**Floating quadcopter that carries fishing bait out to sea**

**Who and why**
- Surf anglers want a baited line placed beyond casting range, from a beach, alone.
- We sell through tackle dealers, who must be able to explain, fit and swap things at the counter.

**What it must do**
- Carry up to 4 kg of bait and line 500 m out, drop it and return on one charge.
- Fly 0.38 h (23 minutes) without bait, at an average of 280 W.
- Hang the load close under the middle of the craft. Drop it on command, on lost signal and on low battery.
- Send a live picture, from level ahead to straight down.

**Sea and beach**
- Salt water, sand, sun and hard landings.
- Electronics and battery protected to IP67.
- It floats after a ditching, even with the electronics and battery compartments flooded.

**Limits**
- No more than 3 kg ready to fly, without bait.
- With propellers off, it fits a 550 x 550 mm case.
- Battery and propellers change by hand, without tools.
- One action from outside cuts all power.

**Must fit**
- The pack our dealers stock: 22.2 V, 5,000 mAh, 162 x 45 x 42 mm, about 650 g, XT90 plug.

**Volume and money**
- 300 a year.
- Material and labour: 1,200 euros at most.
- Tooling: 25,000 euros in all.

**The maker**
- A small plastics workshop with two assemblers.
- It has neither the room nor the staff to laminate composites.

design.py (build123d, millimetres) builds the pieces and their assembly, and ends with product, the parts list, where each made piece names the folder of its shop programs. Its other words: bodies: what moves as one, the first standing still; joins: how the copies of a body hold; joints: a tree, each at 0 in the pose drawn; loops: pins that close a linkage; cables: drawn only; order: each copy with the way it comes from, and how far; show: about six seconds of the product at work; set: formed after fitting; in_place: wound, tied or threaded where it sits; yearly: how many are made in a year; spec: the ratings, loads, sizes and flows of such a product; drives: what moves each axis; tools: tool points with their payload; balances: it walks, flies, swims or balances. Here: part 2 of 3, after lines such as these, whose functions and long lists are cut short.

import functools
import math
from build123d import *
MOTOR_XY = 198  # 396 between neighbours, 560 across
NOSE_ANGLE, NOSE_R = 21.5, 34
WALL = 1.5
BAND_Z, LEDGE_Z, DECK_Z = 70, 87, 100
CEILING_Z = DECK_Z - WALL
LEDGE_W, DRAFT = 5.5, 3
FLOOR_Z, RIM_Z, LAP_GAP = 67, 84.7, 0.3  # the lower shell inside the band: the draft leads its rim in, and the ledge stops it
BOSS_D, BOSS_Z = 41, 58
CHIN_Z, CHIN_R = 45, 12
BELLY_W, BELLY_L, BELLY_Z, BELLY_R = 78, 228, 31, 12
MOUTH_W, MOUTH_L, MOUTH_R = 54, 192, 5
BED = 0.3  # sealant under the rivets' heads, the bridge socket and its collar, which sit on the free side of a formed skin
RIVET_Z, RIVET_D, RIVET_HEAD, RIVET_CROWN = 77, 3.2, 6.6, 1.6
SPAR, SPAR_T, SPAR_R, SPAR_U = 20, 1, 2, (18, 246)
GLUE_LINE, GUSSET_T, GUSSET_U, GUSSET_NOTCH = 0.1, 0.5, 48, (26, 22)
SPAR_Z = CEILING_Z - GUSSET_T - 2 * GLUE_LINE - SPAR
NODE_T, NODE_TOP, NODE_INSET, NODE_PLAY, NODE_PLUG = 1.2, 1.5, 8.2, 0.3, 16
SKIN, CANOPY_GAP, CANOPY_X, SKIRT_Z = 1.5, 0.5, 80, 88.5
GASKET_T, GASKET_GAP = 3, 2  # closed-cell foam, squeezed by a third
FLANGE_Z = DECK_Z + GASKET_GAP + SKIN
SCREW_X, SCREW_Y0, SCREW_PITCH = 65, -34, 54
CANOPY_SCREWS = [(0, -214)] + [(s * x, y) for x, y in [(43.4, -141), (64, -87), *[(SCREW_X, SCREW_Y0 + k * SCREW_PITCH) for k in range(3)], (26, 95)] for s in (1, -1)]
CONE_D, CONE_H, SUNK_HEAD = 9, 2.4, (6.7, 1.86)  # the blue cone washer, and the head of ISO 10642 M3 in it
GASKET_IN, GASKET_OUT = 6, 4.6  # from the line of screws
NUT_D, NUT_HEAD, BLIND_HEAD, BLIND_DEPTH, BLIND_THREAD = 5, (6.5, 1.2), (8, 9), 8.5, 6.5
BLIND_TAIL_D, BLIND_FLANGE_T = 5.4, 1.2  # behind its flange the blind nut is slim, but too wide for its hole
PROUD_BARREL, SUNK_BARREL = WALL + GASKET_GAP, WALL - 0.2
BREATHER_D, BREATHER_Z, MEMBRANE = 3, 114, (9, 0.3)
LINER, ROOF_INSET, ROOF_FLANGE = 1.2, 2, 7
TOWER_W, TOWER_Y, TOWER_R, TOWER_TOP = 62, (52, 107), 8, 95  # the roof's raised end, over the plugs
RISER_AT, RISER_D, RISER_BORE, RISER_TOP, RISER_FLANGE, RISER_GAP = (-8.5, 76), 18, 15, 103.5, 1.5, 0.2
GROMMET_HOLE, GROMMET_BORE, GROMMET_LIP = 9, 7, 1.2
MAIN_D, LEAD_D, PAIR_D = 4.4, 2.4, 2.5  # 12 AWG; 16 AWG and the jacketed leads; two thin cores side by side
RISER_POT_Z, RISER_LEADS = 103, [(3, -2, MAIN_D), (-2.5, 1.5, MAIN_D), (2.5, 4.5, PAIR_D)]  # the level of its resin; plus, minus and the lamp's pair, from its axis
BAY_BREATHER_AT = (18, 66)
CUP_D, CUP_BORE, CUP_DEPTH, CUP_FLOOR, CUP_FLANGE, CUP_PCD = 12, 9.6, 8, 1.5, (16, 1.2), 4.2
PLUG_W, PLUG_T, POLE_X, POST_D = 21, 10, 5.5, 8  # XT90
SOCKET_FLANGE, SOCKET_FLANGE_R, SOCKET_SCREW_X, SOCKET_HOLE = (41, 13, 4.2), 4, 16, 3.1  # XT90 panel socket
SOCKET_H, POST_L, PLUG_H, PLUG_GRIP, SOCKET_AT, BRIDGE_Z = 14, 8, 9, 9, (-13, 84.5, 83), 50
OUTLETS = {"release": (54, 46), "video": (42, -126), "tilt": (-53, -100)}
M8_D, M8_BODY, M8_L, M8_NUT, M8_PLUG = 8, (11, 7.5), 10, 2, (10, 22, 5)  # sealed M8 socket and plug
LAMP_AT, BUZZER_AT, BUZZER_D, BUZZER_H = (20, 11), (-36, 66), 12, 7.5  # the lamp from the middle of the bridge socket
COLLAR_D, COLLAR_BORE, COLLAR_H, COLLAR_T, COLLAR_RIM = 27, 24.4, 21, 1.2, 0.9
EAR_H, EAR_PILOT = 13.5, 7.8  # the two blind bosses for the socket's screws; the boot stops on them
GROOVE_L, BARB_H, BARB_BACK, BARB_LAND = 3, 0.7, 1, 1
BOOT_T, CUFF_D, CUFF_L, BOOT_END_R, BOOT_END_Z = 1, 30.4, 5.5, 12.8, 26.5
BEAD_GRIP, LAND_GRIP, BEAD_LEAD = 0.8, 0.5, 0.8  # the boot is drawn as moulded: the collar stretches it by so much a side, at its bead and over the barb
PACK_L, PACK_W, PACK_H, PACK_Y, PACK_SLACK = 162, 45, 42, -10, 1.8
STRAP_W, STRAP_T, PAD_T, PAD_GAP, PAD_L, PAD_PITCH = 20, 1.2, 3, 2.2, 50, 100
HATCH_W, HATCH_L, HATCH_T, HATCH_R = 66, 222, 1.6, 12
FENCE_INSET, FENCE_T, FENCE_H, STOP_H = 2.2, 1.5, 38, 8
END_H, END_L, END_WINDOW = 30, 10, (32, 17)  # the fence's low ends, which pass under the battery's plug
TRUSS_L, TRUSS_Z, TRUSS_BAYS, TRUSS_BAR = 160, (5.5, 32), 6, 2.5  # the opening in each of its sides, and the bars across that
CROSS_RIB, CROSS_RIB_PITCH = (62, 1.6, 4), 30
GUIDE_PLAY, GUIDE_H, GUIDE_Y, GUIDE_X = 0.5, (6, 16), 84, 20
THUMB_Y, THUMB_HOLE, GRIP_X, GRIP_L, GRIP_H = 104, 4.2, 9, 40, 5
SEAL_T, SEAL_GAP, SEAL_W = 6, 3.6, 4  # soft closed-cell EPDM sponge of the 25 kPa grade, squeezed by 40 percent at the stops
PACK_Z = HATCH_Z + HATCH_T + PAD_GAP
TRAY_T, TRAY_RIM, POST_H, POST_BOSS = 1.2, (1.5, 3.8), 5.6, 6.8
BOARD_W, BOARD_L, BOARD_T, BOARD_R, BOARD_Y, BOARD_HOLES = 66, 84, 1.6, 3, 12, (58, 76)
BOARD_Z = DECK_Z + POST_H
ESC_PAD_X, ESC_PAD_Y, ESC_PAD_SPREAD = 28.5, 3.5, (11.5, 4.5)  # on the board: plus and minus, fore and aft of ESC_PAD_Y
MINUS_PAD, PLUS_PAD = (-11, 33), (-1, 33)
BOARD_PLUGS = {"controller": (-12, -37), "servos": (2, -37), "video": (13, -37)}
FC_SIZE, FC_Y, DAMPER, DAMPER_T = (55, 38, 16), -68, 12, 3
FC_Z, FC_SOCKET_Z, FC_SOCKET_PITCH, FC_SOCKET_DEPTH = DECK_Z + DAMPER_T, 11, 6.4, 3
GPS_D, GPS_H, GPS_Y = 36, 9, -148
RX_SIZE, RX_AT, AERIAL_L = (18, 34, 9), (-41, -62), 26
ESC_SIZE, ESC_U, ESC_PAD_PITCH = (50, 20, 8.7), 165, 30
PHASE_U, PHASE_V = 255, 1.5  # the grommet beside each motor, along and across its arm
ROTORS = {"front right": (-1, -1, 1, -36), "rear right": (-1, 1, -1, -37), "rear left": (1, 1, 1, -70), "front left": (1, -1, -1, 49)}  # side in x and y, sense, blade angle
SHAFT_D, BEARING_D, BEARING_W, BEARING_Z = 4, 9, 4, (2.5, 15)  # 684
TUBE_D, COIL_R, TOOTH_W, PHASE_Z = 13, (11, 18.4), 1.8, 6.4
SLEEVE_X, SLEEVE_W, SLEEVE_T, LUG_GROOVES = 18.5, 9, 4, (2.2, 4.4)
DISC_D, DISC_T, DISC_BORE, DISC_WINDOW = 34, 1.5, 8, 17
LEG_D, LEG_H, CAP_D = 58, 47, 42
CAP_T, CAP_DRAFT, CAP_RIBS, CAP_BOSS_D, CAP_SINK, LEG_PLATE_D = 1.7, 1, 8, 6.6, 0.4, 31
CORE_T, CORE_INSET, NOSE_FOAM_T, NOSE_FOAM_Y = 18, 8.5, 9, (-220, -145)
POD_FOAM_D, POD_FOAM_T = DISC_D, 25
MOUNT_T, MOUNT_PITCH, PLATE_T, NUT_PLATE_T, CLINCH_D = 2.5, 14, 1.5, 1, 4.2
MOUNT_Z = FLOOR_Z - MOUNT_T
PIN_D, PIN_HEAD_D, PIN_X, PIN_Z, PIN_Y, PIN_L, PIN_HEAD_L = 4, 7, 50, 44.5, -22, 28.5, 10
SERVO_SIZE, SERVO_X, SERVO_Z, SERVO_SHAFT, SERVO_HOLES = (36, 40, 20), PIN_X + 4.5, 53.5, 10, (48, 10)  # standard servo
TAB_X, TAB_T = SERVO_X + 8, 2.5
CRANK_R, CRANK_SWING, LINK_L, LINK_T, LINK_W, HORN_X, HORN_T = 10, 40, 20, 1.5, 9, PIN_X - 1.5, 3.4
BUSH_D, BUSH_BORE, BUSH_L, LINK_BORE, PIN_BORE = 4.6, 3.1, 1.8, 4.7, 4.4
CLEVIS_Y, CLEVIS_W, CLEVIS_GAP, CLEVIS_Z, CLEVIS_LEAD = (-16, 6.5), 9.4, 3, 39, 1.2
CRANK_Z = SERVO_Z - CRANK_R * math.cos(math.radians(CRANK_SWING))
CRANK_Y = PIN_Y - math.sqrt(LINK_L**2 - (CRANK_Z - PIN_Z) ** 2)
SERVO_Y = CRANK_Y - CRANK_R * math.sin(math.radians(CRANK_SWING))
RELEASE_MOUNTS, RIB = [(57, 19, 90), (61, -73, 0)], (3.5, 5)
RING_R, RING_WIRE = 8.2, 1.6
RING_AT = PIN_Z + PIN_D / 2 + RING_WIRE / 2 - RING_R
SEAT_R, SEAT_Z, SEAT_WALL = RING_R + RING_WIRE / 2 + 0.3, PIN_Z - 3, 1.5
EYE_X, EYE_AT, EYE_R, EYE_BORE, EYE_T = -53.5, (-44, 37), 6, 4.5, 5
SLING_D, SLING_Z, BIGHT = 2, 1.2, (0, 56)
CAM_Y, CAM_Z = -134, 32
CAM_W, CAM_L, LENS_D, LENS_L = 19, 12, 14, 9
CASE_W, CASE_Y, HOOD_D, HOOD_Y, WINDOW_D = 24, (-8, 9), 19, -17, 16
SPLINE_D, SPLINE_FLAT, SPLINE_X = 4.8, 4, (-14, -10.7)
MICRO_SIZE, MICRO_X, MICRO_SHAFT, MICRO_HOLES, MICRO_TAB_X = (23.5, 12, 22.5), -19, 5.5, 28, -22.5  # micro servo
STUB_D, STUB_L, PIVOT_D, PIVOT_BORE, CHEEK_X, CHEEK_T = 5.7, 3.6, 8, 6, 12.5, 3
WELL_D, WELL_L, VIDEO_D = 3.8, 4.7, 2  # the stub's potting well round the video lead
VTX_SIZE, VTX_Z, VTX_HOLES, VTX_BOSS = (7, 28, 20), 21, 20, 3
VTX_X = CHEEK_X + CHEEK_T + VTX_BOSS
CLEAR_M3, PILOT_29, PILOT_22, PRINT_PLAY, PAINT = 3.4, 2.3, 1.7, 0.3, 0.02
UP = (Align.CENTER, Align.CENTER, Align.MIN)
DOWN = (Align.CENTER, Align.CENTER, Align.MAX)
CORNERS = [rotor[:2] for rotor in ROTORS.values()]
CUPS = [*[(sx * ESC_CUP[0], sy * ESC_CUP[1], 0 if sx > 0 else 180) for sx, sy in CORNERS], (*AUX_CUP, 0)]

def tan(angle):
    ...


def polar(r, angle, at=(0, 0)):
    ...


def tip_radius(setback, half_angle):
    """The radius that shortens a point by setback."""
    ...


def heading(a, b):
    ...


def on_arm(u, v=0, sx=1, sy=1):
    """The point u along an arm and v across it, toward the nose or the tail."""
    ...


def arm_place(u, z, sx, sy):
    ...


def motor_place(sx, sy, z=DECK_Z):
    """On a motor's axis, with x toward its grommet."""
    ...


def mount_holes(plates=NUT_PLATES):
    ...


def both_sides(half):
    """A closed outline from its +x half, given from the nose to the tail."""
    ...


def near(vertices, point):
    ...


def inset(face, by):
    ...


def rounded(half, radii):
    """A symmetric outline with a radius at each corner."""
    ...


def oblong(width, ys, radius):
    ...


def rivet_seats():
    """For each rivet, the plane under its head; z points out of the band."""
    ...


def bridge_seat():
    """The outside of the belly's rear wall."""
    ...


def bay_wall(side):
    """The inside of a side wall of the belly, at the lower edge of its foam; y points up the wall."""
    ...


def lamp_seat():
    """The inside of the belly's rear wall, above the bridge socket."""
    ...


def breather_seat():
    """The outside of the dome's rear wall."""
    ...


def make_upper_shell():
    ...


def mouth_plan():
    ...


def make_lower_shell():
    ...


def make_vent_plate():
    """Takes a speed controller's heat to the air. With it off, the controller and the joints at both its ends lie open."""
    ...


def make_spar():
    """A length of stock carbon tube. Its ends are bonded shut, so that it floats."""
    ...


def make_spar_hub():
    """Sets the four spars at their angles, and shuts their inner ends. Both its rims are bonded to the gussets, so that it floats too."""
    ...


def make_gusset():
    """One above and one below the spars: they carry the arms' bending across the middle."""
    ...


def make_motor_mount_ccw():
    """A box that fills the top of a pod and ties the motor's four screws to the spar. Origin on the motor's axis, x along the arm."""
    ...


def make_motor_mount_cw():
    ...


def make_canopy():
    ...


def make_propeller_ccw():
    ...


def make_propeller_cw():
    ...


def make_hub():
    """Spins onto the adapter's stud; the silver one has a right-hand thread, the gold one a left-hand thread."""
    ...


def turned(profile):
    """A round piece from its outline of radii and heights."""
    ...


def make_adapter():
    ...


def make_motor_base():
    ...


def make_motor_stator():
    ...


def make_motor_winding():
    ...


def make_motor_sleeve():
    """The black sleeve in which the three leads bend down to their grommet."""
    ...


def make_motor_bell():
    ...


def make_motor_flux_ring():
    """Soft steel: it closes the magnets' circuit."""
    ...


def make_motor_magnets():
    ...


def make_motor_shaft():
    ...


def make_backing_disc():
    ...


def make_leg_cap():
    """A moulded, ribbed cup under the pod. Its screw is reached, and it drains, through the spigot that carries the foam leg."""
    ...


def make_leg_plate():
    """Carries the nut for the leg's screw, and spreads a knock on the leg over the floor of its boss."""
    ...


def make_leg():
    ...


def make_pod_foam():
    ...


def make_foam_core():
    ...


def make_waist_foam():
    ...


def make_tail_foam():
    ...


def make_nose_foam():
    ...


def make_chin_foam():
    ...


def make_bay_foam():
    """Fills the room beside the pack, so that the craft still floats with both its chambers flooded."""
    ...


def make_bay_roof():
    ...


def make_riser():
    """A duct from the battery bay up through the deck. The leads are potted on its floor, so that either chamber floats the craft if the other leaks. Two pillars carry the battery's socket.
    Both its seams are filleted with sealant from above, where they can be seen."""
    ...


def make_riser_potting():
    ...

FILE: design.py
def make_potting_cup():
    """Threaded over three leads and bonded into the deck. The leads stop the holes in its floor, so that it holds the resin that is poured in from above."""
    r, (flange, lip) = CUP_D / 2, CUP_FLANGE
    with BuildPart() as part:
        add(turned([(0, -CUP_DEPTH), (r - 0.6, -CUP_DEPTH), (r, 0.6 - CUP_DEPTH), (r, 0), (flange / 2, 0), (flange / 2, lip), (CUP_BORE / 2, lip), (CUP_BORE / 2, CUP_FLOOR - CUP_DEPTH), (0, CUP_FLOOR - CUP_DEPTH)]))
        with PolarLocations(CUP_PCD / 2, 3):
            Cylinder(LEAD_D / 2 + 0.1, CUP_DEPTH, align=DOWN, mode=Mode.SUBTRACT)
    return part.part


def make_potting():
    with BuildPart() as part:
        Cylinder(CUP_BORE / 2 - 0.02, CUP_DEPTH - CUP_FLOOR, align=DOWN)
        with PolarLocations(CUP_PCD / 2, 3):
            Cylinder(LEAD_D / 2, CUP_DEPTH, align=DOWN, mode=Mode.SUBTRACT)
    return part.part


def make_bridge_collar():
    """Shuts the bridge socket in, flange and all. The socket's two screws draw it onto the flange, and its foot into the sealant on the belly's wall. Origin under the flange."""
    length, width, flange = SOCKET_FLANGE
    r, bore, barb = COLLAR_D / 2, COLLAR_BORE / 2, EAR_H + GROOVE_L + BARB_BACK
    with BuildSketch() as pocket:
        RectangleRounded(length + PRINT_PLAY, width + PRINT_PLAY, SOCKET_FLANGE_R + PRINT_PLAY / 2)
    with BuildPart() as part:
        add(turned([(0, 0), (r, 0), (r, EAR_H + GROOVE_L), (r + BARB_H, barb), (r + BARB_H, barb + BARB_LAND), (bore + COLLAR_RIM, COLLAR_H), (0, COLLAR_H)]))
        extrude(inset(pocket.face(), -COLLAR_T), amount=flange + COLLAR_T, dir=(0, 0, 1))
        with GridLocations(2 * SOCKET_SCREW_X, 0, 2, 1):
            Cylinder(POST_BOSS / 2, EAR_H, align=UP)
            Cylinder(PILOT_29 / 2, flange + EAR_PILOT, align=UP, mode=Mode.SUBTRACT)
        extrude(pocket.face(), amount=flange, dir=(0, 0, 1), mode=Mode.SUBTRACT)
        with Locations((0, 0, COLLAR_T)):
            Cylinder(bore, COLLAR_H, align=UP, mode=Mode.SUBTRACT)
        chamfer(part.faces().sort_by(Axis.Z)[0].inner_wires()[0].edges(), 0.3)
    return part.part


def make_bridge_boot():
    """EPDM of 60 Shore A, wiped with silicone grease. Its bead snaps behind the collar's barb, with the plug in or out; pinched on the loop, it pulls the plug with it. Origin in its mouth."""
    bead, land, cuff, rim = COLLAR_D / 2 - BEAD_GRIP, COLLAR_D / 2 + BARB_H - LAND_GRIP, CUFF_D / 2, COLLAR_H - EAR_H
    inside, outside = [(BOOT_END_R + w, BOOT_END_Z) for w in (0, BOOT_T)]
    with BuildPart() as part:
        with BuildSketch(Plane.XZ) as section:
            with BuildLine():
                Polyline(inside, (land, rim), (land, GROOVE_L + BARB_BACK), (bead, GROOVE_L), (bead, BEAD_LEAD), (bead + BEAD_LEAD, 0), (cuff, 0), (cuff, CUFF_L), (land + BOOT_T, rim), outside)
                ends = [CenterArc((0, BOOT_END_Z), r, 0, 90) @ 1 for r, _ in (inside, outside)]
                Line(*ends)
            make_face()
            for corner in ((land, GROOVE_L + BARB_BACK), (bead, GROOVE_L), (bead, BEAD_LEAD)):
                fillet(near(section.vertices(), corner), 0.5)
        revolve(axis=Axis.Z)
    return part.part


def make_canopy_gasket():
    """Stuck to the deck; its unbroken land lies inside the line of screws."""
    (_, nose), (x, y), (_, tail) = CANOPY_SCREWS[0], CANOPY_SCREWS[1], CANOPY_SCREWS[-1]
    apex = y - x / tan(NOSE_ANGLE)
    line = rounded([(0, apex), (SCREW_X, apex + SCREW_X / tan(NOSE_ANGLE)), (SCREW_X, tail)], [tip_radius(nose - apex, NOSE_ANGLE), 30, 16])
    with BuildPart() as part:
        with BuildSketch():
            add(inset(line, -GASKET_OUT))
            add(inset(line, GASKET_IN), mode=Mode.SUBTRACT)
            with Locations(*CANOPY_SCREWS):
                Circle((NUT_D + 0.2) / 2, mode=Mode.SUBTRACT)
        extrude(amount=GASKET_T)
    return part.part


def nut_profile(barrel, head):
    """Radius and height; the head is bonded to the inside of a shell, and the barrel enters its hole."""
    d, h = head
    return [(NUT_D / 2 - 0.3, barrel), (NUT_D / 2, barrel - 0.3), (NUT_D / 2, 0), (d / 2, 0), (d / 2, -h)]


def through_nut(barrel):
    return turned([(1.5, barrel), *nut_profile(barrel, NUT_HEAD), (1.5, -NUT_HEAD[1])])


def make_captive_nut():
    """Its knurled barrel is bedded in the deck against turning, and stands proud as the stop that sets the gasket's squeeze."""
    return through_nut(PROUD_BARREL)


def make_floor_nut():
    return through_nut(SUNK_BARREL)


def make_hatch_nut():
    """Blind, as it stands in the dry battery bay."""
    floor, thread_end = SUNK_BARREL - BLIND_DEPTH, SUNK_BARREL - BLIND_THREAD
    (d, length), tail = BLIND_HEAD, BLIND_TAIL_D / 2
    return turned([(1.5, SUNK_BARREL), *nut_profile(SUNK_BARREL, (d, BLIND_FLANGE_T)), (tail, -BLIND_FLANGE_T), (tail, -length), (0, -length), (0, floor - 0.75), (1.25, floor), (1.25, thread_end), (1.5, thread_end)])


def make_battery_hatch():
    """A tray, on which the pack is strapped outside the craft. It goes straight in, centred by eight ramps, and two thumb screws draw it up to the stops round them.
    The sides of its fence are the trusses that keep the seal squeezed between the screws. Turned end for end it stands proud, as the pack meets the socket."""
    side, end = MOUTH_W / 2 - FENCE_INSET, MOUTH_L / 2 - FENCE_INSET
    bay, depth = TRUSS_L / TRUSS_BAYS, TRUSS_Z[1] - TRUSS_Z[0]
    with BuildPart() as ramp:
        with BuildSketch(Plane.XZ):
            Polygon((-0.5, 0), (FENCE_INSET - GUIDE_PLAY, 0), (FENCE_INSET - GUIDE_PLAY, GUIDE_H[0]), (0, GUIDE_H[1]), (-0.5, GUIDE_H[1]), align=None)
        extrude(amount=1.5, both=True)
    with BuildPart() as part:
        extrude(oblong(HATCH_W, (-HATCH_L / 2, HATCH_L / 2), HATCH_R), amount=HATCH_T, dir=(0, 0, 1))
        with BuildSketch(Plane.XY.offset(HATCH_T)):
            add(inset(mouth_plan(), FENCE_INSET))
            add(inset(mouth_plan(), FENCE_INSET + FENCE_T), mode=Mode.SUBTRACT)
        extrude(amount=FENCE_H)
        with BuildSketch(Plane.YZ):
            Polygon((end - END_L, HATCH_T + FENCE_H), (end - MOUTH_R, HATCH_T + END_H), (end, HATCH_T + END_H), (end, HATCH_T + FENCE_H), align=None)
            mirror(about=Plane.YZ)
        extrude(amount=HATCH_W, both=True, mode=Mode.SUBTRACT)
        tops = part.faces().filter_by(Plane.XY).filter_by_position(Axis.Z, END_H, 2 * FENCE_H)
        chamfer([e for e in tops.edges() if e.length > FENCE_T + 0.1], 0.4)
        with BuildSketch(Plane.YZ):  # the trusses' windows, and the slot for the strap
            with Locations((0, HATCH_T + sum(TRUSS_Z) / 2)):
                RectangleRounded(TRUSS_L, depth, 3)
                for lean in (1, -1):
                    with Locations((-lean * bay / 2, 0)), GridLocations(2 * bay, 0, TRUSS_BAYS // 2, 1):
                        Rectangle(2 * bay, TRUSS_BAR, rotation=lean * heading((0, 0), (bay, depth + TRUSS_BAR / 2)), mode=Mode.SUBTRACT)
            with Locations((PACK_Y, HATCH_T)):
                Rectangle(STRAP_W + 2, 2.5, align=(Align.CENTER, Align.MIN))
        extrude(amount=HATCH_W, both=True, mode=Mode.SUBTRACT)
        with BuildSketch(Plane.XZ):
            with Locations((0, HATCH_T + END_H / 2 + 1)):
                RectangleRounded(*END_WINDOW, 6)
        extrude(amount=HATCH_L, both=True, mode=Mode.SUBTRACT)
        with Locations((0, PACK_Y + PACK_L / 2 + PACK_SLACK + FENCE_T / 2, HATCH_T)):
            Box(2 * side - FENCE_T, FENCE_T, STOP_H, align=UP)
        for sx, sy in CORNERS:
            with Locations(Location((sx * side, sy * GUIDE_Y, HATCH_T), (0, 0, 90 - 90 * sx)), Location((sx * GUIDE_X, sy * end, HATCH_T), (0, 0, 90 * sy))):
                add(ramp.part)
        with BuildSketch(Plane.YZ.offset(GRIP_X)):  # ribs that stiffen the ends and give the fingers a grip
            Polygon((HATCH_L / 2 - GRIP_L, 0), (HATCH_L / 2 - GRIP_L + 12, -GRIP_H), (HATCH_L / 2 - 4, -GRIP_H), (HATCH_L / 2, 0), align=None)
            mirror(about=Plane.YZ)
        mirror(extrude(amount=2), Plane.YZ)
        with GridLocations(0, CROSS_RIB_PITCH, 1, 2):  # these hold the plate's edges up against the seal
            Box(*CROSS_RIB, align=DOWN)
        with BuildSketch(Plane.XY.offset(HATCH_T)):
            with GridLocations(0, 2 * THUMB_Y, 1, 2):
                SlotOverall(2 * GRIP_X + 4, 6.4)
        extrude(amount=SEAL_GAP - PAINT)
        with GridLocations(0, 2 * THUMB_Y, 1, 2):
            Cylinder(THUMB_HOLE / 2, HATCH_T + SEAL_GAP, align=UP, mode=Mode.SUBTRACT)
    return part.part


def make_hatch_seal():
    """Pressed squarely against the outside of the belly, between the mouth and the thumb screws."""
    with BuildPart() as part:
        with BuildSketch():
            add(inset(mouth_plan(), -0.5 - SEAL_W))
            add(inset(mouth_plan(), -0.5), mode=Mode.SUBTRACT)
        extrude(amount=SEAL_T)
    return part.part


def make_battery_pad():
    with BuildPart() as part:
        with BuildSketch():
            RectangleRounded(PACK_W - 6, PAD_L, 3)
        extrude(amount=PAD_T)
    return part.part


def make_equipment_tray():
    """Bonded to the deck, with four posts for the power board."""
    with BuildPart() as part:
        with BuildSketch():
            RectangleRounded(BOARD_W, BOARD_L, 4)
            RectangleRounded(BOARD_W - 16, BOARD_L - 16, 6, mode=Mode.SUBTRACT)
        extrude(amount=TRAY_T)
        with BuildSketch():
            RectangleRounded(BOARD_W, BOARD_L, 4)
            offset(amount=-TRAY_RIM[0], mode=Mode.SUBTRACT)
        extrude(amount=TRAY_RIM[1])
        with GridLocations(*BOARD_HOLES, 2, 2):
            Cylinder(POST_BOSS / 2, POST_H, align=UP)
            Cylinder(PILOT_29 / 2, POST_H, align=UP, mode=Mode.SUBTRACT)
    return part.part


def outlets():
    """On the board, the plus and the minus pad of each speed controller."""
    return [[(sx * ESC_PAD_X, ESC_PAD_Y + sy * spread) for spread in ESC_PAD_SPREAD] for sx, sy in CORNERS]


def make_power_board():
    with BuildPart() as part:
        with BuildSketch():
            RectangleRounded(BOARD_W, BOARD_L, BOARD_R)
            with GridLocations(*BOARD_HOLES, 2, 2):
                Circle(1.6, mode=Mode.SUBTRACT)
            with Locations(PLUS_PAD, MINUS_PAD):
                Circle(4.4 / 2, mode=Mode.SUBTRACT)
            with Locations(*[pad for pair in outlets() for pad in pair]):
                Circle(2.15 / 2, mode=Mode.SUBTRACT)
        extrude(amount=BOARD_T)
    return part.part


def make_damping_pad():
    with BuildPart() as part:
        with BuildSketch():
            RectangleRounded(DAMPER, DAMPER, 2)
        extrude(amount=DAMPER_T)
    return part.part


# ================================================================ bait release
def make_nut_plate():
    with BuildPart() as part:
        with BuildSketch():
            RectangleRounded(MOUNT_PITCH + 12, 13, 3)
            with GridLocations(MOUNT_PITCH, 0, 2, 1):
                Circle(CLINCH_D / 2, mode=Mode.SUBTRACT)
        extrude(amount=NUT_PLATE_T)
    return part.part


def servo_screws():
    middle = SERVO_Y + SERVO_SIZE[1] / 2 - SERVO_SHAFT
    return [(middle + sy * SERVO_HOLES[0] / 2, SERVO_Z + sz * SERVO_HOLES[1] / 2) for sy, sz in CORNERS]


def make_release_bracket():
    """Two pillars for the servo, and the clevis in which the pin carries the sling. Pushed home into its round seat, the ring lies clear round the pin's way."""
    (_, rear, _), (x, ahead, _) = RELEASE_MOUNTS
    inner, middle = PIN_X - 3.9, SERVO_Y + SERVO_SIZE[1] / 2 - SERVO_SHAFT
    with BuildPart() as part:
        with BuildSketch(Plane.XY.offset(MOUNT_Z)):
            with Locations((inner, ahead - 5)):
                RectangleRounded(TAB_X + 1 - inner, rear + 12 - ahead + 5, 3, align=Align.MIN)
                RectangleRounded(x + 12 - inner, 11, 3, align=Align.MIN)
            with Locations(*mount_holes(RELEASE_MOUNTS)):
                Circle(CLEAR_M3 / 2, mode=Mode.SUBTRACT)
        extrude(amount=MOUNT_T)
        with Locations((inner, (ahead + rear) / 2 + 3.5, MOUNT_Z)):
            Box(RIB[0], rear - ahead + 11, RIB[1], align=(Align.MIN, Align.CENTER, Align.MAX))
        with Locations((TAB_X - 4, middle, MOUNT_Z)), GridLocations(0, SERVO_SIZE[1] + 8.6, 1, 2):
            Box(8, 8, MOUNT_Z - SERVO_Z + SERVO_SIZE[2] / 2, align=DOWN)
        with BuildSketch(Plane.XZ.offset(-CLEVIS_Y[1])):
            with Locations((inner, CLEVIS_Z)):
                RectangleRounded(CLEVIS_W, MOUNT_Z + 2 - CLEVIS_Z, 2, align=Align.MIN)
        extrude(amount=CLEVIS_Y[1] - CLEVIS_Y[0])
        with BuildSketch(Plane.XZ):
            with Locations((PIN_X, SEAT_Z)):
                Circle(SEAT_R + SEAT_WALL)
                Rectangle(2 * (SEAT_R + SEAT_WALL), SEAT_Z - CLEVIS_Z, align=(Align.CENTER, Align.MAX))
        with BuildSketch(Plane.XZ, mode=Mode.PRIVATE) as seat:
            with Locations((PIN_X, SEAT_Z)):
                Circle(SEAT_R)
                Rectangle(2 * SEAT_R, 2 * SEAT_R, align=(Align.CENTER, Align.MAX))
        extrude(amount=CLEVIS_GAP / 2 + 3, both=True)
        split(bisect_by=Plane.XY.offset(CLEVIS_Z))
        extrude(seat.sketch, amount=CLEVIS_GAP / 2, both=True, mode=Mode.SUBTRACT)
        chamfer(part.faces().sort_by(Axis.Z)[0].inner_wires()[0].edges().filter_by(Axis.X), CLEVIS_LEAD)
        with Locations((PIN_X, 0, PIN_Z)):
            Cylinder(PIN_BORE / 2, -2 * CLEVIS_Y[0], rotation=(90, 0, 0), mode=Mode.SUBTRACT)
        with BuildSketch(Plane.YZ.offset(TAB_X)):
            with Locations(*servo_screws()):
                Circle(PILOT_29 / 2)
        extrude(amount=-8, mode=Mode.SUBTRACT)
    return part.part


def pin_profile():
    """Radius and distance from the link's pivot, from the tip to the head."""
    r, head = PIN_D / 2, PIN_HEAD_D / 2
    return [(r - 0.6, PIN_L), (r, PIN_L - 0.6), (r, PIN_HEAD_L / 2), (head - 0.3, PIN_HEAD_L / 2), (head, PIN_HEAD_L / 2 - 0.3), (head, -PIN_HEAD_L / 2)]


def make_release_pin():
    with BuildPart() as part:
        add(turned([(0, PIN_L), *pin_profile(), (0, -PIN_HEAD_L / 2)]))
        with Locations((HORN_X - PIN_X, 0, 0)):
            Box(PIN_HEAD_D, PIN_HEAD_D, PIN_HEAD_L, align=(Align.MAX, Align.CENTER, Align.CENTER), mode=Mode.SUBTRACT)
        Cylinder(1.5, PIN_HEAD_D, rotation=(0, 90, 0), mode=Mode.SUBTRACT)
    return part.part


def make_release_link():
    with BuildPart() as part:
        with BuildSketch():
            SlotCenterToCenter(LINK_L, LINK_W)
            with GridLocations(LINK_L, 0, 2, 1):
                Circle(LINK_BORE / 2, mode=Mode.SUBTRACT)
        extrude(amount=LINK_T)
    return part.part


def make_link_bush():
    return ring(BUSH_D, BUSH_BORE, BUSH_L)


def make_sling_eye():
    """Holds the sling's fast end low, so that the cord hangs clear of the hatch; under load it leans on the belly."""
    eye = (EYE_AT[0] - EYE_X, EYE_AT[1] - FLOOR_Z)
    with BuildPart() as part:
        with BuildSketch():
            SlotCenterToCenter(MOUNT_PITCH, 12, rotation=90)
            with GridLocations(0, MOUNT_PITCH, 1, 2):
                Circle(CLEAR_M3 / 2, mode=Mode.SUBTRACT)
        extrude(amount=-MOUNT_T)
        with BuildSketch(Plane.XZ):
            Polygon((-EYE_R, 0), polar(EYE_R, 200, eye), polar(EYE_R, 20, eye), (EYE_R, 0), align=None)
            with Locations(eye):
                Circle(EYE_R)
                Circle(EYE_BORE / 2, mode=Mode.SUBTRACT)
        extrude(amount=EYE_T / 2, both=True)
        fillet([e for e in part.edges().filter_by(GeomType.CIRCLE) if abs(e.radius - EYE_BORE / 2) < 0.01], 1)
    return part.part


# ================================================================ camera; these have their origin on the tilt axis
def micro_screws():
    return [(0, MICRO_SHAFT + s * MICRO_HOLES / 2) for s in (1, -1)]


def make_camera_bracket():
    top, width = FLOOR_Z - CAM_Z, 18
    with BuildPart() as part:
        with BuildSketch(Plane.XY.offset(top)):
            with Locations(((MICRO_TAB_X + CHEEK_X + CHEEK_T) / 2, 0)):
                Rectangle(CHEEK_X + CHEEK_T - MICRO_TAB_X, width)
            with GridLocations(MOUNT_PITCH, 0, 2, 1):
                Circle(CLEAR_M3 / 2, mode=Mode.SUBTRACT)
        extrude(amount=-MOUNT_T)
        with BuildSketch(Plane.YZ.offset(MICRO_TAB_X)):
            with Locations((0, top)):
                Rectangle(width, top - MICRO_SHAFT + MICRO_HOLES / 2 + 3.5, align=(Align.CENTER, Align.MAX))
            with Locations((0, MICRO_SHAFT)):
                Rectangle(MICRO_SIZE[1] + 0.5, MICRO_SIZE[2] + 0.5, mode=Mode.SUBTRACT)
            with Locations(*micro_screws()):
                Circle(PILOT_22 / 2, mode=Mode.SUBTRACT)
        extrude(amount=5)
        with BuildSketch(Plane.YZ.offset(CHEEK_X)):
            Polygon((-7, 0), (7, 0), (width / 2, top), (-width / 2, top), align=None)
            Circle(7)
            Circle((PIVOT_D + PRINT_PLAY) / 2, mode=Mode.SUBTRACT)
            with Locations((0, VTX_Z)):
                SlotCenterToCenter(VTX_HOLES, 6)
        extrude(amount=CHEEK_T)
        with Locations(Plane.YZ.offset(CHEEK_X)), Locations((0, VTX_Z)), GridLocations(VTX_HOLES, 0, 2, 1):  # bosses that hold the video transmitter out in the air
            Cylinder(2.8, CHEEK_T + VTX_BOSS, align=UP)
            Cylinder(PILOT_22 / 2, CHEEK_T + VTX_BOSS, align=UP, mode=Mode.SUBTRACT)
    return part.part


def spline_plan(play):
    """The micro servo's output; its splines are drawn as two flats."""
    with BuildSketch() as sketch:
        Circle((SPLINE_D + play) / 2)
        Rectangle(SPLINE_FLAT + play, 2 * SPLINE_D, mode=Mode.INTERSECT)
    return sketch.face()


def make_camera_housing():
    front, rear = CASE_Y
    with BuildPart() as part:
        with BuildSketch(Plane.XZ.offset(-rear)):
            RectangleRounded(CASE_W, CASE_W, 3)
        extrude(amount=rear - front)
        with BuildSketch(Plane.XZ):
            Circle(HOOD_D / 2)
        extrude(amount=-HOOD_Y)
        with BuildSketch(Plane.YZ):
            Circle(4.5)
        extrude(amount=SPLINE_X[0] + 0.3)
        with BuildSketch(Plane.YZ):
            Circle(STUB_D / 2)
        extrude(amount=CASE_W / 2 + STUB_L)
        chamfer(part.faces().sort_by(Axis.X)[-1].edges(), 0.4)
        with BuildSketch(Plane.XZ.offset(-rear)):
            Rectangle(CAM_W + 0.4, CAM_W + 0.4)
        extrude(amount=rear + CAM_L / 2, mode=Mode.SUBTRACT)
        with BuildSketch(Plane.XZ):
            Circle((LENS_D + 0.4) / 2)
        extrude(amount=-HOOD_Y, mode=Mode.SUBTRACT)
        with BuildSketch(Plane.XZ.offset(-HOOD_Y)):
            Circle((WINDOW_D + 0.3) / 2)
        extrude(amount=-1.2, mode=Mode.SUBTRACT)
        with BuildSketch(Plane.YZ):
            Circle(VIDEO_D / 2 + 0.1)  # the video lead leaves along the axis, through a well that is filled with resin
        extrude(amount=CASE_W, mode=Mode.SUBTRACT)
        with BuildSketch(Plane.YZ.offset(CASE_W / 2 + STUB_L)):
            Circle(WELL_D / 2)
        extrude(amount=-WELL_L, mode=Mode.SUBTRACT)
        extrude(Plane.YZ.offset(SPLINE_X[1] + 0.1) * spline_plan(PRINT_PLAY), amount=-5, mode=Mode.SUBTRACT)
    return part.part


def make_camera_back():
    with BuildPart() as part:
        with BuildSketch(Plane.XZ.offset(-CASE_Y[1])):
            RectangleRounded(CASE_W, CASE_W, 3)
        extrude(amount=-1.5)
        with BuildSketch(Plane.XZ.offset(-CASE_Y[1])):
            RectangleRounded(CAM_W + 0.1, CAM_W + 0.1, 1)
            Rectangle(CAM_W - 3, CAM_W - 3, mode=Mode.SUBTRACT)
        extrude(amount=CASE_Y[1] - CAM_L / 2)
    return part.part


def bush_profile():
    return [(PIVOT_D / 2 - 0.3, CHEEK_T), (PIVOT_D / 2, CHEEK_T - 0.3), (PIVOT_D / 2, 0), (PIVOT_D / 2 + 1, 0), (PIVOT_D / 2 + 1, -1)]


def make_pivot_bush():
    return turned([(PIVOT_BORE / 2, CHEEK_T), *bush_profile(), (PIVOT_BORE / 2, -1)])


# ================================================================ bought units
def ring(outside, bore, height):
    with BuildPart() as part:
        Cylinder(outside / 2, height, align=UP)
        if bore:
            Cylinder(bore / 2, height, align=UP, mode=Mode.SUBTRACT)
    return part.part


def case(size, radius):
    with BuildPart() as part:
        Box(*size, align=UP)
        fillet(part.edges().filter_by(Axis.Z), radius)
    return part.part


def make_battery():
    with BuildPart() as part:
        Box(PACK_W, PACK_L, PACK_H, align=UP)
        fillet(part.edges().filter_by(Axis.Y), 3)
    return part.part

def make_strap():
    """Under the pack, out through the fence's slots and over the top."""
    side = MOUTH_W / 2 - FENCE_INSET
    with BuildPart() as part:
        with BuildSketch(Plane.XZ):
            inside = both_sides([(side, 0), (side, FENCE_H - PAD_GAP), (PACK_W / 2, PACK_H - 2), (PACK_W / 2 - 2, PACK_H)])
            Polygon(*inside, align=None)
            offset(amount=STRAP_T)
            Polygon(*inside, align=None, mode=Mode.SUBTRACT)
        extrude(amount=STRAP_W / 2, both=True)
    return part.part


def plug_plan(grow):
    """The XT90's keyed section."""
    x, y = PLUG_W / 2 + grow, PLUG_T / 2 + grow
    return Face(Wire.make_polygon([(-x, -y), (x - 2.5, -y), (x, 2.5 - y), (x, y - 2.5), (x - 2.5, y), (-x, y)]))


def make_xt90_socket():
    """XT90 panel socket; its flange lies on z = 0, with the two posts behind it."""
    with BuildPart() as part:
        with BuildSketch():
            RectangleRounded(*SOCKET_FLANGE[:2], SOCKET_FLANGE_R)
            with GridLocations(2 * SOCKET_SCREW_X, 0, 2, 1):
                Circle(SOCKET_HOLE / 2, mode=Mode.SUBTRACT)
        extrude(amount=SOCKET_FLANGE[2])
        extrude(plug_plan(0), amount=SOCKET_H)
        extrude(Pos(0, 0, SOCKET_H) * plug_plan(-1), amount=-PLUG_GRIP, mode=Mode.SUBTRACT)
        with GridLocations(2 * POLE_X, 0, 2, 1):
            Cylinder(POST_D / 2, POST_L, align=DOWN)
            Cylinder(2.25, SOCKET_H - 1, align=UP)
    return part.part


def make_plug():
    with BuildPart() as part:
        extrude(plug_plan(0), amount=PLUG_H)
        extrude(plug_plan(-1.05), amount=-PLUG_GRIP + 0.3)
        with GridLocations(2 * POLE_X, 0, 2, 1):
            Cylinder(2.25, PLUG_GRIP, align=DOWN, mode=Mode.SUBTRACT)
    return part.part


def make_bridge_loop():
    with BuildPart() as part:
        with BuildLine(Plane.XZ) as way:
            Spline((POLE_X, 0), (9, 16), (0, 26), (-9, 16), (-POLE_X, 0), tangents=[(0, 1), (0, -1)])
        with BuildSketch(Plane.XY):
            with Locations((POLE_X, 0)):
                Circle(2.7)
        sweep(path=way.line)
    return part.part


def m8_key(grow):
    """The keyed section of an M8 plug's nose."""
    with BuildSketch() as sketch:
        Circle(2.7 + grow)
        with Locations((2 + grow, 0)):
            Rectangle(M8_D, M8_D, align=(Align.MIN, Align.CENTER), mode=Mode.SUBTRACT)
    return sketch.face()


def make_outlet():
    """Sealed M8 socket with a moulded lead; its body stands on z = 0, and its thread passes down through the floor."""
    with BuildPart() as part:
        Cylinder(M8_BODY[0] / 2, M8_BODY[1], align=UP)
        Cylinder(M8_D / 2, M8_L, align=DOWN)
        extrude(Pos(0, 0, -M8_L) * m8_key(0.05), amount=M8_PLUG[2], mode=Mode.SUBTRACT)
    return part.part


def make_outlet_nut():
    with BuildPart() as part:
        with BuildSketch():
            RegularPolygon(5, 6, major_radius=False)
            Circle(M8_D / 2, mode=Mode.SUBTRACT)
        extrude(amount=-M8_NUT)
    return part.part


def make_outlet_plug():
    """Origin on the socket's end; the coupling ring is drawn as one with the body."""
    d, length, grip = M8_PLUG
    with BuildPart() as part:
        add(turned([(0, 0), (M8_D / 2, 0), (M8_D / 2, grip), (d / 2, grip), (d / 2, -3), (d / 2 - 1, -3), (d / 2 - 1, -11), (2.2, grip - length), (0, grip - length)]))
        extrude(m8_key(0), amount=grip - 0.5)
    return part.part


def make_flight_controller():
    with BuildPart() as part:
        add(case(FC_SIZE, 2))
        with Locations((0, 0, FC_SOCKET_Z)), GridLocations(FC_SOCKET_PITCH, FC_SIZE[1], 8, 2):
            Box(5, 2 * FC_SOCKET_DEPTH, 4.4, mode=Mode.SUBTRACT)  # keyed sockets
    return part.part


def make_gps():
    with BuildPart() as part:
        Cylinder(GPS_D / 2, GPS_H, align=UP)
        fillet(part.edges().sort_by(Axis.Z)[-1], 4)
    return part.part


def make_receiver():
    with BuildPart() as part:
        add(case(RX_SIZE, 2))
        with Locations((0, -RX_SIZE[1] / 2, 3)), GridLocations(RX_SIZE[0] - 8, 0, 2, 1):
            Cylinder(0.9, AERIAL_L, rotation=(90, 0, 0), align=UP)  # aerials
    return part.part


def make_transmitter():
    """Sealed in a finned aluminium case; origin in the middle of its back, the fins toward +x."""
    depth, length, height = VTX_SIZE
    with BuildPart() as part:
        with BuildSketch(Plane.YZ):
            RectangleRounded(length, height, 1.5)
            with GridLocations(VTX_HOLES, 0, 2, 1):
                Circle(1.2, mode=Mode.SUBTRACT)
        extrude(amount=depth)
        with BuildSketch(Plane.YZ.offset(depth)):
            with GridLocations(0, 12, 1, 2), GridLocations(0, 2.2, 1, 3):
                Rectangle(length, 1.2)
        extrude(amount=-1.5, mode=Mode.SUBTRACT)
        with Locations((2.5, 4 - length / 2, -height / 2)):
            Cylinder(1.5, 13, align=DOWN)  # aerial
    return part.part


def make_servo_case():
    """Origin on the shaft, at the top of the case; the case lies toward +x."""
    depth, length, width = SERVO_SIZE
    middle = length / 2 - SERVO_SHAFT
    with BuildPart() as part:
        with BuildSketch(Plane.YZ):
            with Locations((middle, 0)):
                RectangleRounded(length, width, 2)
        extrude(amount=depth)
        with BuildSketch(Plane.YZ.offset(TAB_X - SERVO_X)):
            with Locations((middle, 0)):
                RectangleRounded(length + 15, width - 1, 2)
                with GridLocations(*SERVO_HOLES, 2, 2):
                    Circle(1.7, mode=Mode.SUBTRACT)
        extrude(amount=TAB_T)
        with BuildSketch(Plane.YZ):
            Circle(6.5)
        extrude(amount=-1)
        with BuildSketch(Plane.YZ.offset(-1)):
            Circle(3)
        extrude(amount=7, mode=Mode.SUBTRACT)
    return part.part


def make_servo_horn():
    """Origin on the shaft, at the horn's outer face; the arm points to -z."""
    with BuildPart() as part:
        with BuildSketch(Plane.YZ):
            Circle(5)
            with Locations((0, -CRANK_R / 2)):
                SlotCenterToCenter(CRANK_R, 7, rotation=90)
            with Locations((0, -CRANK_R)):
                Circle(1.5, mode=Mode.SUBTRACT)
        extrude(amount=HORN_T)
        with BuildSketch(Plane.YZ):
            Circle(4.5)
        extrude(amount=SERVO_X - HORN_X - 1.1)
        with BuildSketch(Plane.YZ):
            Circle(2.97)
        extrude(amount=SERVO_X - HORN_X + 5.9)
    return part.part


def make_micro_case():
    depth, width, length = MICRO_SIZE
    with BuildPart() as part:
        with BuildSketch(Plane.YZ.offset(MICRO_X)):
            with Locations((0, MICRO_SHAFT)):
                RectangleRounded(width, length, 1)
        extrude(amount=-depth)
        with BuildSketch(Plane.YZ.offset(MICRO_TAB_X)):
            with Locations((0, MICRO_SHAFT)):
                RectangleRounded(width, MICRO_HOLES + 5, 1)
            with Locations(*micro_screws()):
                Circle(1.2, mode=Mode.SUBTRACT)
        extrude(amount=-1.5)
        with BuildSketch(Plane.YZ.offset(MICRO_X)):
            Circle(5.7)
        extrude(amount=SPLINE_X[0] - MICRO_X)
        with BuildSketch(Plane.YZ.offset(SPLINE_X[0])):
            Circle(SPLINE_D / 2 + 0.03)
        extrude(amount=-7, mode=Mode.SUBTRACT)
    return part.part


def make_micro_output():
    with BuildPart() as part:
        with BuildSketch(Plane.YZ.offset(SPLINE_X[0])):
            Circle(SPLINE_D / 2)
        extrude(amount=-6.9)
        extrude(Plane.YZ.offset(SPLINE_X[0]) * spline_plan(0), amount=SPLINE_X[1] - SPLINE_X[0])
    return part.part


def make_camera():
    with BuildPart() as part:
        Box(CAM_W, CAM_L, CAM_W)
        with BuildSketch(Plane.XZ):
            Circle(LENS_D / 2)
        extrude(amount=CAM_L / 2 + LENS_L)
    return part.part


def make_sling_ring():
    with BuildPart() as part:
        Torus(RING_R, RING_WIRE / 2)
    return part.part


def grommet(hole, bore, panel):
    """The panel lies from z = 0 up."""
    lip = hole / 2 + (hole - bore) / 2
    return turned([(bore / 2, -GROMMET_LIP), (lip, -GROMMET_LIP), (lip + 0.3, 0), (hole / 2, 0), (hole / 2, panel), (lip + 0.3, panel), (lip, panel + GROMMET_LIP), (bore / 2, panel + GROMMET_LIP)])


def make_rivet():
    """A black blind rivet, as set behind both shells."""
    r, grip = RIVET_D / 2, BED + 2 * WALL + LAP_GAP + 2 * (RIM_Z - RIVET_Z) * tan(DRAFT)
    with BuildPart() as part:
        with BuildSketch(Plane.XZ):
            with BuildLine():
                Polyline((0, RIVET_CROWN), (0, -grip - 2.4), (r, -grip - 2.4), (r + 0.6, -grip - 1.2), (r + 0.05, -grip - 0.3), (r, -grip), (r, 0), (RIVET_HEAD / 2, 0), (RIVET_HEAD / 2, 0.4))
                TangentArc((0, RIVET_CROWN), (RIVET_HEAD / 2, 0.4), tangent=(1, 0))
            make_face()
        revolve(axis=Axis.Z)
    return part.part


def make_thumb_screw():
    with BuildPart() as part:
        add(turned([(0, 8), (6.5, 8), (7, 7.5), (7, 3), (3.5, 2), (3.5, 0), (1.5, 0), (1.5, -10), (0, -10)]))
        with PolarLocations(7.2, 16):
            Cylinder(0.8, 8, align=UP, mode=Mode.SUBTRACT)
    return part.part


# ================================================================ standard parts
def socket_screw(d, length, head, key):
    """head: radii and heights from its rim to its top."""
    with BuildPart() as part:
        add(turned([(0, -length), (d * 0.38, -length), (d / 2, d * 0.12 - length), (d / 2, 0), *head, (0, head[-1][1])]))
        with BuildSketch(Plane.XY.offset(head[-1][1])):
            RegularPolygon(key / 2, 6, major_radius=False)
        extrude(amount=-0.55 * head[-1][1], mode=Mode.SUBTRACT)
    return part.part


def cap_screw(d, length):
    r, key = {2: (1.9, 1.5), 3: (2.75, 2.5)}[d]
    return socket_screw(d, length, [(r, 0), (r, 0.9 * d), (r - 0.08 * d, d)], key)


def button_screw(length):
    return socket_screw(3, length, [(2.85, 0), (2.85, 0.25), (2.6, 0.66), (2, 1.25), (1.2, 1.65)], 2)


def sunk_screw(length):
    """ISO 10642 M3; origin in the middle of the head's top."""
    d, depth = SUNK_HEAD
    with BuildPart() as part:
        add(turned([(0, -length), (1.2, -length), (1.5, 0.3 - length), (1.5, -depth), (d / 2, 0), (0, 0)]))
        with BuildSketch():
            RegularPolygon(1, 6, major_radius=False)
        extrude(amount=-1.1, mode=Mode.SUBTRACT)
    return part.part


def make_cone_washer():
    d, depth = SUNK_HEAD
    return turned([(1.6, 0), (CONE_D / 2, 0), (CONE_D / 2, 0.7), (d / 2 + 0.3, CONE_H), (d / 2, CONE_H), (1.6, CONE_H - depth + 0.1)])


def tapping_screw(d, length):
    r, h = 0.95 * d, 0.83 * d
    with BuildPart() as part:
        add(turned([(0, -length), (0.1 * d, -length), (d / 2, 0.8 * d - length), (d / 2, 0), (r, 0), (r, 0.5 * h), (0.65 * r, h), (0, h)]))
        with Locations((0, 0, h)), PolarLocations(0, 2, 0, 180):
            Box(d, 0.2 * d, 0.5 * h, align=DOWN, mode=Mode.SUBTRACT)
    return part.part


def make_clinch_nut():
    return turned([(1.5, -0.9), (CLINCH_D / 2, -0.9), (CLINCH_D / 2, 0), (3.15, 0), (3.15, 1.5), (1.5, 1.5)])


def make_clip():
    with BuildPart() as part:
        add(ring(7, 3.2, 0.6))
        Box(7, 2.7, 2, align=(Align.MIN, Align.CENTER, Align.CENTER), mode=Mode.SUBTRACT)
    return part.part


def make_lamp():
    with BuildPart() as part:
        Cylinder(2.5, 8.6, align=UP)
        fillet(part.edges().sort_by(Axis.Z)[-1], 2.4)
        Cylinder(2.9, 1, align=UP)
        Box(3, 0.5, 4, align=DOWN)
    return part.part


def lead(d, colour, corners, first="frame"):
    """A cable through its corners, each bent to a little over three diameters."""
    points, r = [Vector(*c) for c in corners], 3.05 * d
    through = [(points[0], (points[1] - points[0]).normalized())]
    for a, b, c in zip(points, points[1:], points[2:]):
        into, out = (b - a).normalized(), (c - b).normalized()
        back, middle = r * tan(into.get_angle(out) / 2), (into + out).normalized()
        bend = [(b - into * back, into), (b + (out - into).normalized() * (math.hypot(r, back) - r), middle), (b + out * back, out)]
        through += [stop for stop in bend if (stop[0] - through[-1][0]).length > d / 2]
    through = [stop for stop in through if (stop[0] - points[-1]).length > d / 2] + [(points[-1], (points[-1] - points[-2]).normalized())]
    return {"d": d, "finish": f"{colour} rubber", "through": [[first if k == 0 else "frame", [round(v, 2) for v in at], [round(v, 3) for v in way]] for k, (at, way) in enumerate(through)]}


def cores(colours, corners):
    """Thin cores side by side; their ends stay on the faces that the lead leaves."""
    points, leads = [Vector(*c) for c in corners], []
    for k, colour in enumerate(colours):
        shift = Vector(1, 1, 1) * 0.9 * (k - (len(colours) - 1) / 2)
        first, last = [a + shift - (b - a).normalized() * shift.dot((b - a).normalized()) for a, b in (points[:2], points[:-3:-1])]
        leads.append(lead(1.2, colour, [first, *[p + shift for p in points[1:-1]], last]))
    return leads


def harness():
    pad, low, arch, level = BOARD_Z + BOARD_T, 74.5, BOARD_Z + BOARD_T + 3.1 * LEAD_D, FC_Z + FC_SOCKET_Z
    main, bend, deck, under = pad + 3.1 * MAIN_D, 3.1 * LEAD_D, DECK_Z + 2, FLOOR_Z + WALL + 3
    servo, pair = ("brown", "red", "orange"), ("black", "red")

    def socket(k, way, run):
        """Out of the flight controller's socket k from the middle, on its front (-1) or rear (1) face."""
        x, y = math.copysign(abs(k) - 0.5, k) * FC_SOCKET_PITCH, FC_Y + way * FC_SIZE[1] / 2
        return [(x, y - way * FC_SOCKET_DEPTH, level), (x, y + way * run, level)]

    def board_plug(name, height, top):
        x, y = BOARD_PLUGS[name]
        return [(x, BOARD_Y + y, top), (x, BOARD_Y + y, pad + height)]

    def cup_holes(x, y, turn):
        """The outer hole, then the front and the rear one."""
        outer, *inner = [polar(CUP_PCD / 2, turn + 120 * k, (x, y)) for k in range(3)]
        return outer, *sorted(inner, key=lambda at: at[1])

    def into_outlet(name, start):
        x, y = OUTLETS[name]
        return [(*start, under), (*polar(M8_BODY[0] / 2, heading((x, y), start), (x, y)), under)]

    def out_of_plug(name):
        tail = FLOOR_Z + WALL - M8_L + M8_PLUG[2] - M8_PLUG[1]
        return [(*OUTLETS[name], tail), (*OUTLETS[name], tail - bend)]

    # The pack's two leads leave its rear face and lie in a loop in the tray's pocket: they reach the socket with the tray outside the craft
    x, y, z = SOCKET_AT
    rear, plug, loop, high = PACK_Y + PACK_L / 2, z - SOCKET_H - PLUG_H, PACK_Z + 2, PACK_Z + PACK_H - 6
    cables = [lead(MAIN_D, colour, [(out, rear, high), (out, rise, high), (out, rise, loop), (x, y + side * POLE_X, loop), (x, y + side * POLE_X, plug)])
              for colour, side, out, rise in (("black", -1, 14.5, 84.5), ("red", 1, 19.5, 89.5))]
    # Plus goes by the bridge plug; from there on it runs beside minus, through the riser to the board
    post = [tuple((bridge_seat().location * Pos(side * POLE_X, -POST_D / 2, 2.5 - POST_L)).position) for side in (1, -1)]
    plus, minus = [(at[0], BOARD_Y + at[1]) for at in (PLUS_PAD, MINUS_PAD)]
    up_plus, up_minus, up_lamp = [(RISER_AT[0] + dx, RISER_AT[1] + dy) for dx, dy, _ in RISER_LEADS]
    cables += [lead(MAIN_D, "red", [(x + POST_D / 2, y + POLE_X, z + POST_L / 2), (POLE_X + 1, 97, z + POST_L / 2), post[0]]),
               lead(MAIN_D, "red", [post[1], (-2, 99, 72), (-3, up_plus[1] + 1, 76), (*up_plus, 93), (*up_plus, main), (*plus, main), (*plus, pad)]),
               lead(MAIN_D, "black", [(*up_minus, z + POST_L), (*up_minus, main), (*minus, main), (*minus, pad)])]
    # Each speed controller: plus, minus and signal through its cup and along under its spar; then three phases up to the motor
    for (sx, sy), cup, pads in zip(CORNERS, CUPS, outlets()):
        outer, *inner = cup_holes(*cup)
        signal = [*socket(3 * sx, 1, 10), (sx * 51.5, -32, 109), (sx * 51.5, 0, 108), (*outer, 108)] if sy > 0 else [*socket(2 * sx, 1, 14), (outer[0] - sx, -26, 110), (*outer, 108)]
        starts = [[(at[0], BOARD_Y + at[1], pad), (at[0], BOARD_Y + at[1], arch), (*hole, arch)] for at, hole in zip(pads, inner[::-sy])]
        for start, colour, v in ((starts[0], "red", 2.7), (starts[1], "black", 0), (signal, "grey", -2.7)):
            depth = low - 2.6 * (colour == "black")
            cables.append(lead(LEAD_D, colour, [*start, (*start[-1][:2], depth), (*on_arm(62, v - 19, sx, sy), low), (*on_arm(82, v - 11, sx, sy), low), (*on_arm(104, v, sx, sy), low),
                                                (*on_arm(ESC_U - ESC_SIZE[0] / 2, v, sx, sy), low)]))
        motor, reach = motor_place(sx, sy), math.dist(on_arm(PHASE_U, PHASE_V), (MOTOR_XY, MOTOR_XY))
        for k in (-1, 0, 1):
            grommet_at, sleeve = [tuple((motor * Pos(x, 2.25 * k * sx * sy, PHASE_Z)).position) for x in (reach, SLEEVE_X)]
            cables.append(lead(2.2, "black", [(*on_arm(ESC_U + ESC_SIZE[0] / 2, -3 * k, sx, sy), low), (*grommet_at[:2], low), grommet_at, sleeve]))
    # The three sockets in the floor, whose moulded leads come up through the fifth cup
    video, tilt, release = cup_holes(*CUPS[-1])
    cables += [lead(LEAD_D, "grey", [*socket(4, -1, 13), (*release, 112), (*release, under), (41, -66, under), *into_outlet("release", (41, 30))]),
               lead(LEAD_D, "grey", [*socket(3, -1, 18), (36, -103, 112), (*tilt, 110), (*tilt, under), (38, -118, under), *into_outlet("tilt", (-40, -118))]),
               lead(LEAD_D, "grey", [*board_plug("video", 4.2, 119)[::-1], (38, -46, 119), (48, -66, 110), (*video, 108), (*video, under), *into_outlet("video", (52, -102))])]
    # Outside, from their plugs
    servo_end, micro_end = SERVO_Y + SERVO_SIZE[1] - SERVO_SHAFT, (MICRO_X - MICRO_SIZE[0] + 3, CAM_Y + MICRO_SIZE[1] / 2, CAM_Z + 2)
    cables += [*cores(servo, [*out_of_plug("release"), (68, 18, 36), (SERVO_X + SERVO_SIZE[0] - 5, -10, SERVO_Z), (SERVO_X + SERVO_SIZE[0] - 5, servo_end, SERVO_Z)]),
               *cores(servo, [*out_of_plug("tilt"), (micro_end[0], micro_end[1] + 8, micro_end[2]), micro_end]),
               lead(LEAD_D, "grey", [*out_of_plug("video"), (VTX_X + 3, CAM_Y + 9, 34), (VTX_X + 3, CAM_Y + 9, CAM_Z + VTX_Z - VTX_SIZE[2] / 2)]),
               lead(VIDEO_D, "grey", [(CAM_W / 2, CAM_Y, CAM_Z), (33, CAM_Y, CAM_Z), (33, CAM_Y, CAM_Z + VTX_Z), (VTX_X + VTX_SIZE[0], CAM_Y, CAM_Z + VTX_Z)], first="camera")]
    # On the deck
    lamp, beside = tuple((lamp_seat() * Pos(0, 0, -5)).position), BOARD_W / 2 + 2.7
    cables += [lead(2, "grey", [*socket(-1, 1, 7), (-6, -34, 119), *board_plug("controller", 4.2, 119)]),
               *cores(pair, [*socket(1, 1, 6), (2, -35, 119), *board_plug("servos", 7, 119)]),
               *cores(pair, [*socket(-4, 1, 5), (-beside, -36, deck), (BUZZER_AT[0], BUZZER_AT[1] - BUZZER_D / 2, deck)]),
               *cores(pair, [*socket(4, 1, 5), (beside, -36, deck), (beside, 60, deck), (8, 76, 108), (*up_lamp, 108), (*up_lamp, 84), (14, 96, 80), (lamp[0], lamp[1] - 6, lamp[2]), lamp]),
               lead(1.6, "grey", [*socket(-4, -1, 8), (RX_AT[0], -95, 110), (RX_AT[0], -86, 106), (RX_AT[0], RX_AT[1] - RX_SIZE[1] / 2, 106)]),
               lead(1.6, "grey", [*socket(1, -1, 10), (0, -116, deck + 1), (0, GPS_Y + GPS_D / 2, deck + 1)])]
    # The sling lies slack on the ground. In the air its bight hangs about 70 below the hatch and clear of it; the fishing line rides on it by a loop that passes the ring
    sling = [(EYE_AT[0], -4, EYE_AT[1]), (EYE_AT[0], 10, EYE_AT[1]), (EYE_AT[0] + 4, 16, SLING_Z), (*BIGHT, SLING_Z), (PIN_X, 8, SLING_Z), (PIN_X, 0, RING_AT - RING_R - RING_WIRE / 2)]
    return [*cables, {**lead(SLING_D, "white", sling), "finish": "white fabric"}]


if __name__ == "__main__":
    FLIP, ALONG_X = Rot(180, 0, 0), Rot(0, 90, 0)
    motors = [motor_place(*corner) for corner in CORNERS]
    rotors = [Location((sx * MOTOR_XY, sy * MOTOR_XY, 0), (0, 0, angle)) for sx, sy, _, angle in ROTORS.values()]
    mounts = [Location((sx * MOTOR_XY, sy * MOTOR_XY, SPAR_Z), arm_place(0, 0, sx, sy).orientation) for sx, sy in CORNERS]
    ccw, cw = rotors[::2], rotors[1::2]
    floor, disc_z, camera = FLOOR_Z + WALL, CEILING_Z - NODE_TOP - DISC_T, Pos(0, CAM_Y, CAM_Z)
    pivots = [(CRANK_Y, CRANK_Z), (PIN_Y, PIN_Z)]
    battery_socket, bridge = Location(SOCKET_AT, (0, 0, 90)) * FLIP, bridge_seat().offset(BED).location
    cups = [Location((x, y, DECK_Z), (0, 0, turn)) for x, y, turn in CUPS]

    base, stator, winding, bell, magnets, shaft, clip = make_motor_base(), make_motor_stator(), make_motor_winding(), make_motor_bell(), make_motor_magnets(), make_motor_shaft(), make_clip()
    sleeve, flux_ring, outer_race, inner_race = make_motor_sleeve(), make_motor_flux_ring(), ring(BEARING_D, 5.7, BEARING_W), ring(5.6, SHAFT_D, BEARING_W)
    adapter, hub, propeller_ccw, propeller_cw = make_adapter(), make_hub(), make_propeller_ccw(), make_propeller_cw()
    spar, gusset, mount_ccw, mount_cw, waist_foam = make_spar(), make_gusset(), make_motor_mount_ccw(), make_motor_mount_cw(), make_waist_foam()
    floor_nut, hatch_nut, vent_plate, leg_plate, battery_pad = make_floor_nut(), make_hatch_nut(), make_vent_plate(), make_leg_plate(), make_battery_pad()
    rivet, nut, clinch_nut, nut_plate, disc, damper = make_rivet(), make_captive_nut(), make_clinch_nut(), make_nut_plate(), make_backing_disc(), make_damping_pad()
    leg, leg_cap, pod_foam, bay_foam, esc, link_bush = make_leg(), make_leg_cap(), make_pod_foam(), make_bay_foam(), case(ESC_SIZE, 3), make_link_bush()
    hull_grommet, cup, potting, plug, xt90_socket = grommet(GROMMET_HOLE, GROMMET_BORE, WALL), make_potting_cup(), make_potting(), make_plug(), make_xt90_socket()
    outlet, outlet_nut, outlet_plug, breather = make_outlet(), make_outlet_nut(), make_outlet_plug(), ring(MEMBRANE[0], 0, MEMBRANE[1])
    button5, button8, button10, button16 = button_screw(5), button_screw(8), button_screw(10), button_screw(16)
    m2x5, m3x10, sunk8, cone_washer, thumb_screw = cap_screw(2, 5), cap_screw(3, 10), sunk_screw(8), make_cone_washer(), make_thumb_screw()
    tapping, tapping_short, tapping_small, tapping_long = tapping_screw(2.9, 9.5), tapping_screw(2.9, 6.5), tapping_screw(2.2, 6.5), tapping_screw(2.2, 13)
    bridge_screw = tapping_screw(2.9, 13)

    assembly = Compound(children=[
        Location() * make_lower_shell(),  # Lower shell-1
        Location() * make_upper_shell(),  # Upper shell-1
        *[seat.offset(BED).location * rivet for seat in rivet_seats()],  # Hull rivet
        Pos(0, 0, SPAR_Z) * make_spar_hub(),  # Spar hub-1
        *[arm_place(SPAR_U[0], SPAR_Z, *corner) * spar for corner in CORNERS],  # Spar
        *[Pos(0, 0, z) * gusset for z in (SPAR_Z - GLUE_LINE - GUSSET_T, SPAR_Z + SPAR + GLUE_LINE)],  # Gusset
        *[at * mount_ccw for at in mounts[::2]],  # Motor mount CCW
        *[at * mount_cw for at in mounts[1::2]],  # Motor mount CW
        Location() * make_canopy(),  # Canopy-1
        Pos(0, 0, DECK_Z) * make_canopy_gasket(),  # Canopy gasket-1
        *[Pos(x, y, CEILING_Z) * nut for x, y in CANOPY_SCREWS],  # Captive nut
        *[Pos(0, s * THUMB_Y, BELLY_Z + WALL) * FLIP * hatch_nut for s in (1, -1)],  # Hatch nut
        *[Pos(x, y, FLANGE_Z) * cone_washer for x, y in CANOPY_SCREWS],  # Canopy washer
        *[Pos(x, y, FLANGE_Z + CONE_H) * sunk8 for x, y in CANOPY_SCREWS],  # Canopy screw
        *[at * FLIP * breather for at in (breather_seat().offset(-SKIN).location, Pos(*BAY_BREATHER_AT, TOWER_TOP - LINER))],  # Breather
        Location() * make_bay_roof(),  # Bay roof-1
        Location() * make_riser(),  # Riser-1
        Pos(*RISER_AT, RISER_POT_Z) * make_riser_potting(),  # Riser potting-1
        *[Pos(*on_arm(PHASE_U, PHASE_V, *corner), CEILING_Z) * hull_grommet for corner in CORNERS],  # Hull grommet
        *[at * cup for at in cups],  # Potting cup
        *[at * potting for at in cups],  # Potting
        *[Pos(x, y, floor) * outlet for x, y in OUTLETS.values()],  # Outlet
        *[Pos(x, y, FLOOR_Z) * outlet_nut for x, y in OUTLETS.values()],  # Outlet nut
        *[Pos(x, y, floor - M8_L) * outlet_plug for x, y in OUTLETS.values()],  # Outlet plug
        Pos(0, 0, SPAR_Z) * make_foam_core(),  # Foam core-1
        *[at * waist_foam for at in (Pos(0, 0, SPAR_Z), Pos(0, 0, SPAR_Z + CORE_T) * Rot(0, 180, 0))],  # Waist foam
        Pos(0, 0, SPAR_Z) * make_tail_foam(),  # Tail foam-1
        *[motor_place(*corner, disc_z - POD_FOAM_T) * pod_foam for corner in CORNERS],  # Pod foam
        Pos(0, 0, floor) * make_nose_foam(),  # Nose foam-1
        Pos(0, 0, CHIN_Z + WALL) * make_chin_foam(),  # Chin foam-1
        *[bay_wall(side).location * bay_foam for side in (1, -1)],  # Bay foam
        *[motor_place(*corner, LEG_H) * leg_cap for corner in CORNERS],  # Leg cap
        *[motor_place(*corner, BOSS_Z + WALL) * leg_plate for corner in CORNERS],  # Leg plate
        *[motor_place(*corner, LEG_H + CAP_SINK) * FLIP * button16 for corner in CORNERS],  # Leg screw
        *[motor_place(*corner, 0) * leg for corner in CORNERS],  # Leg
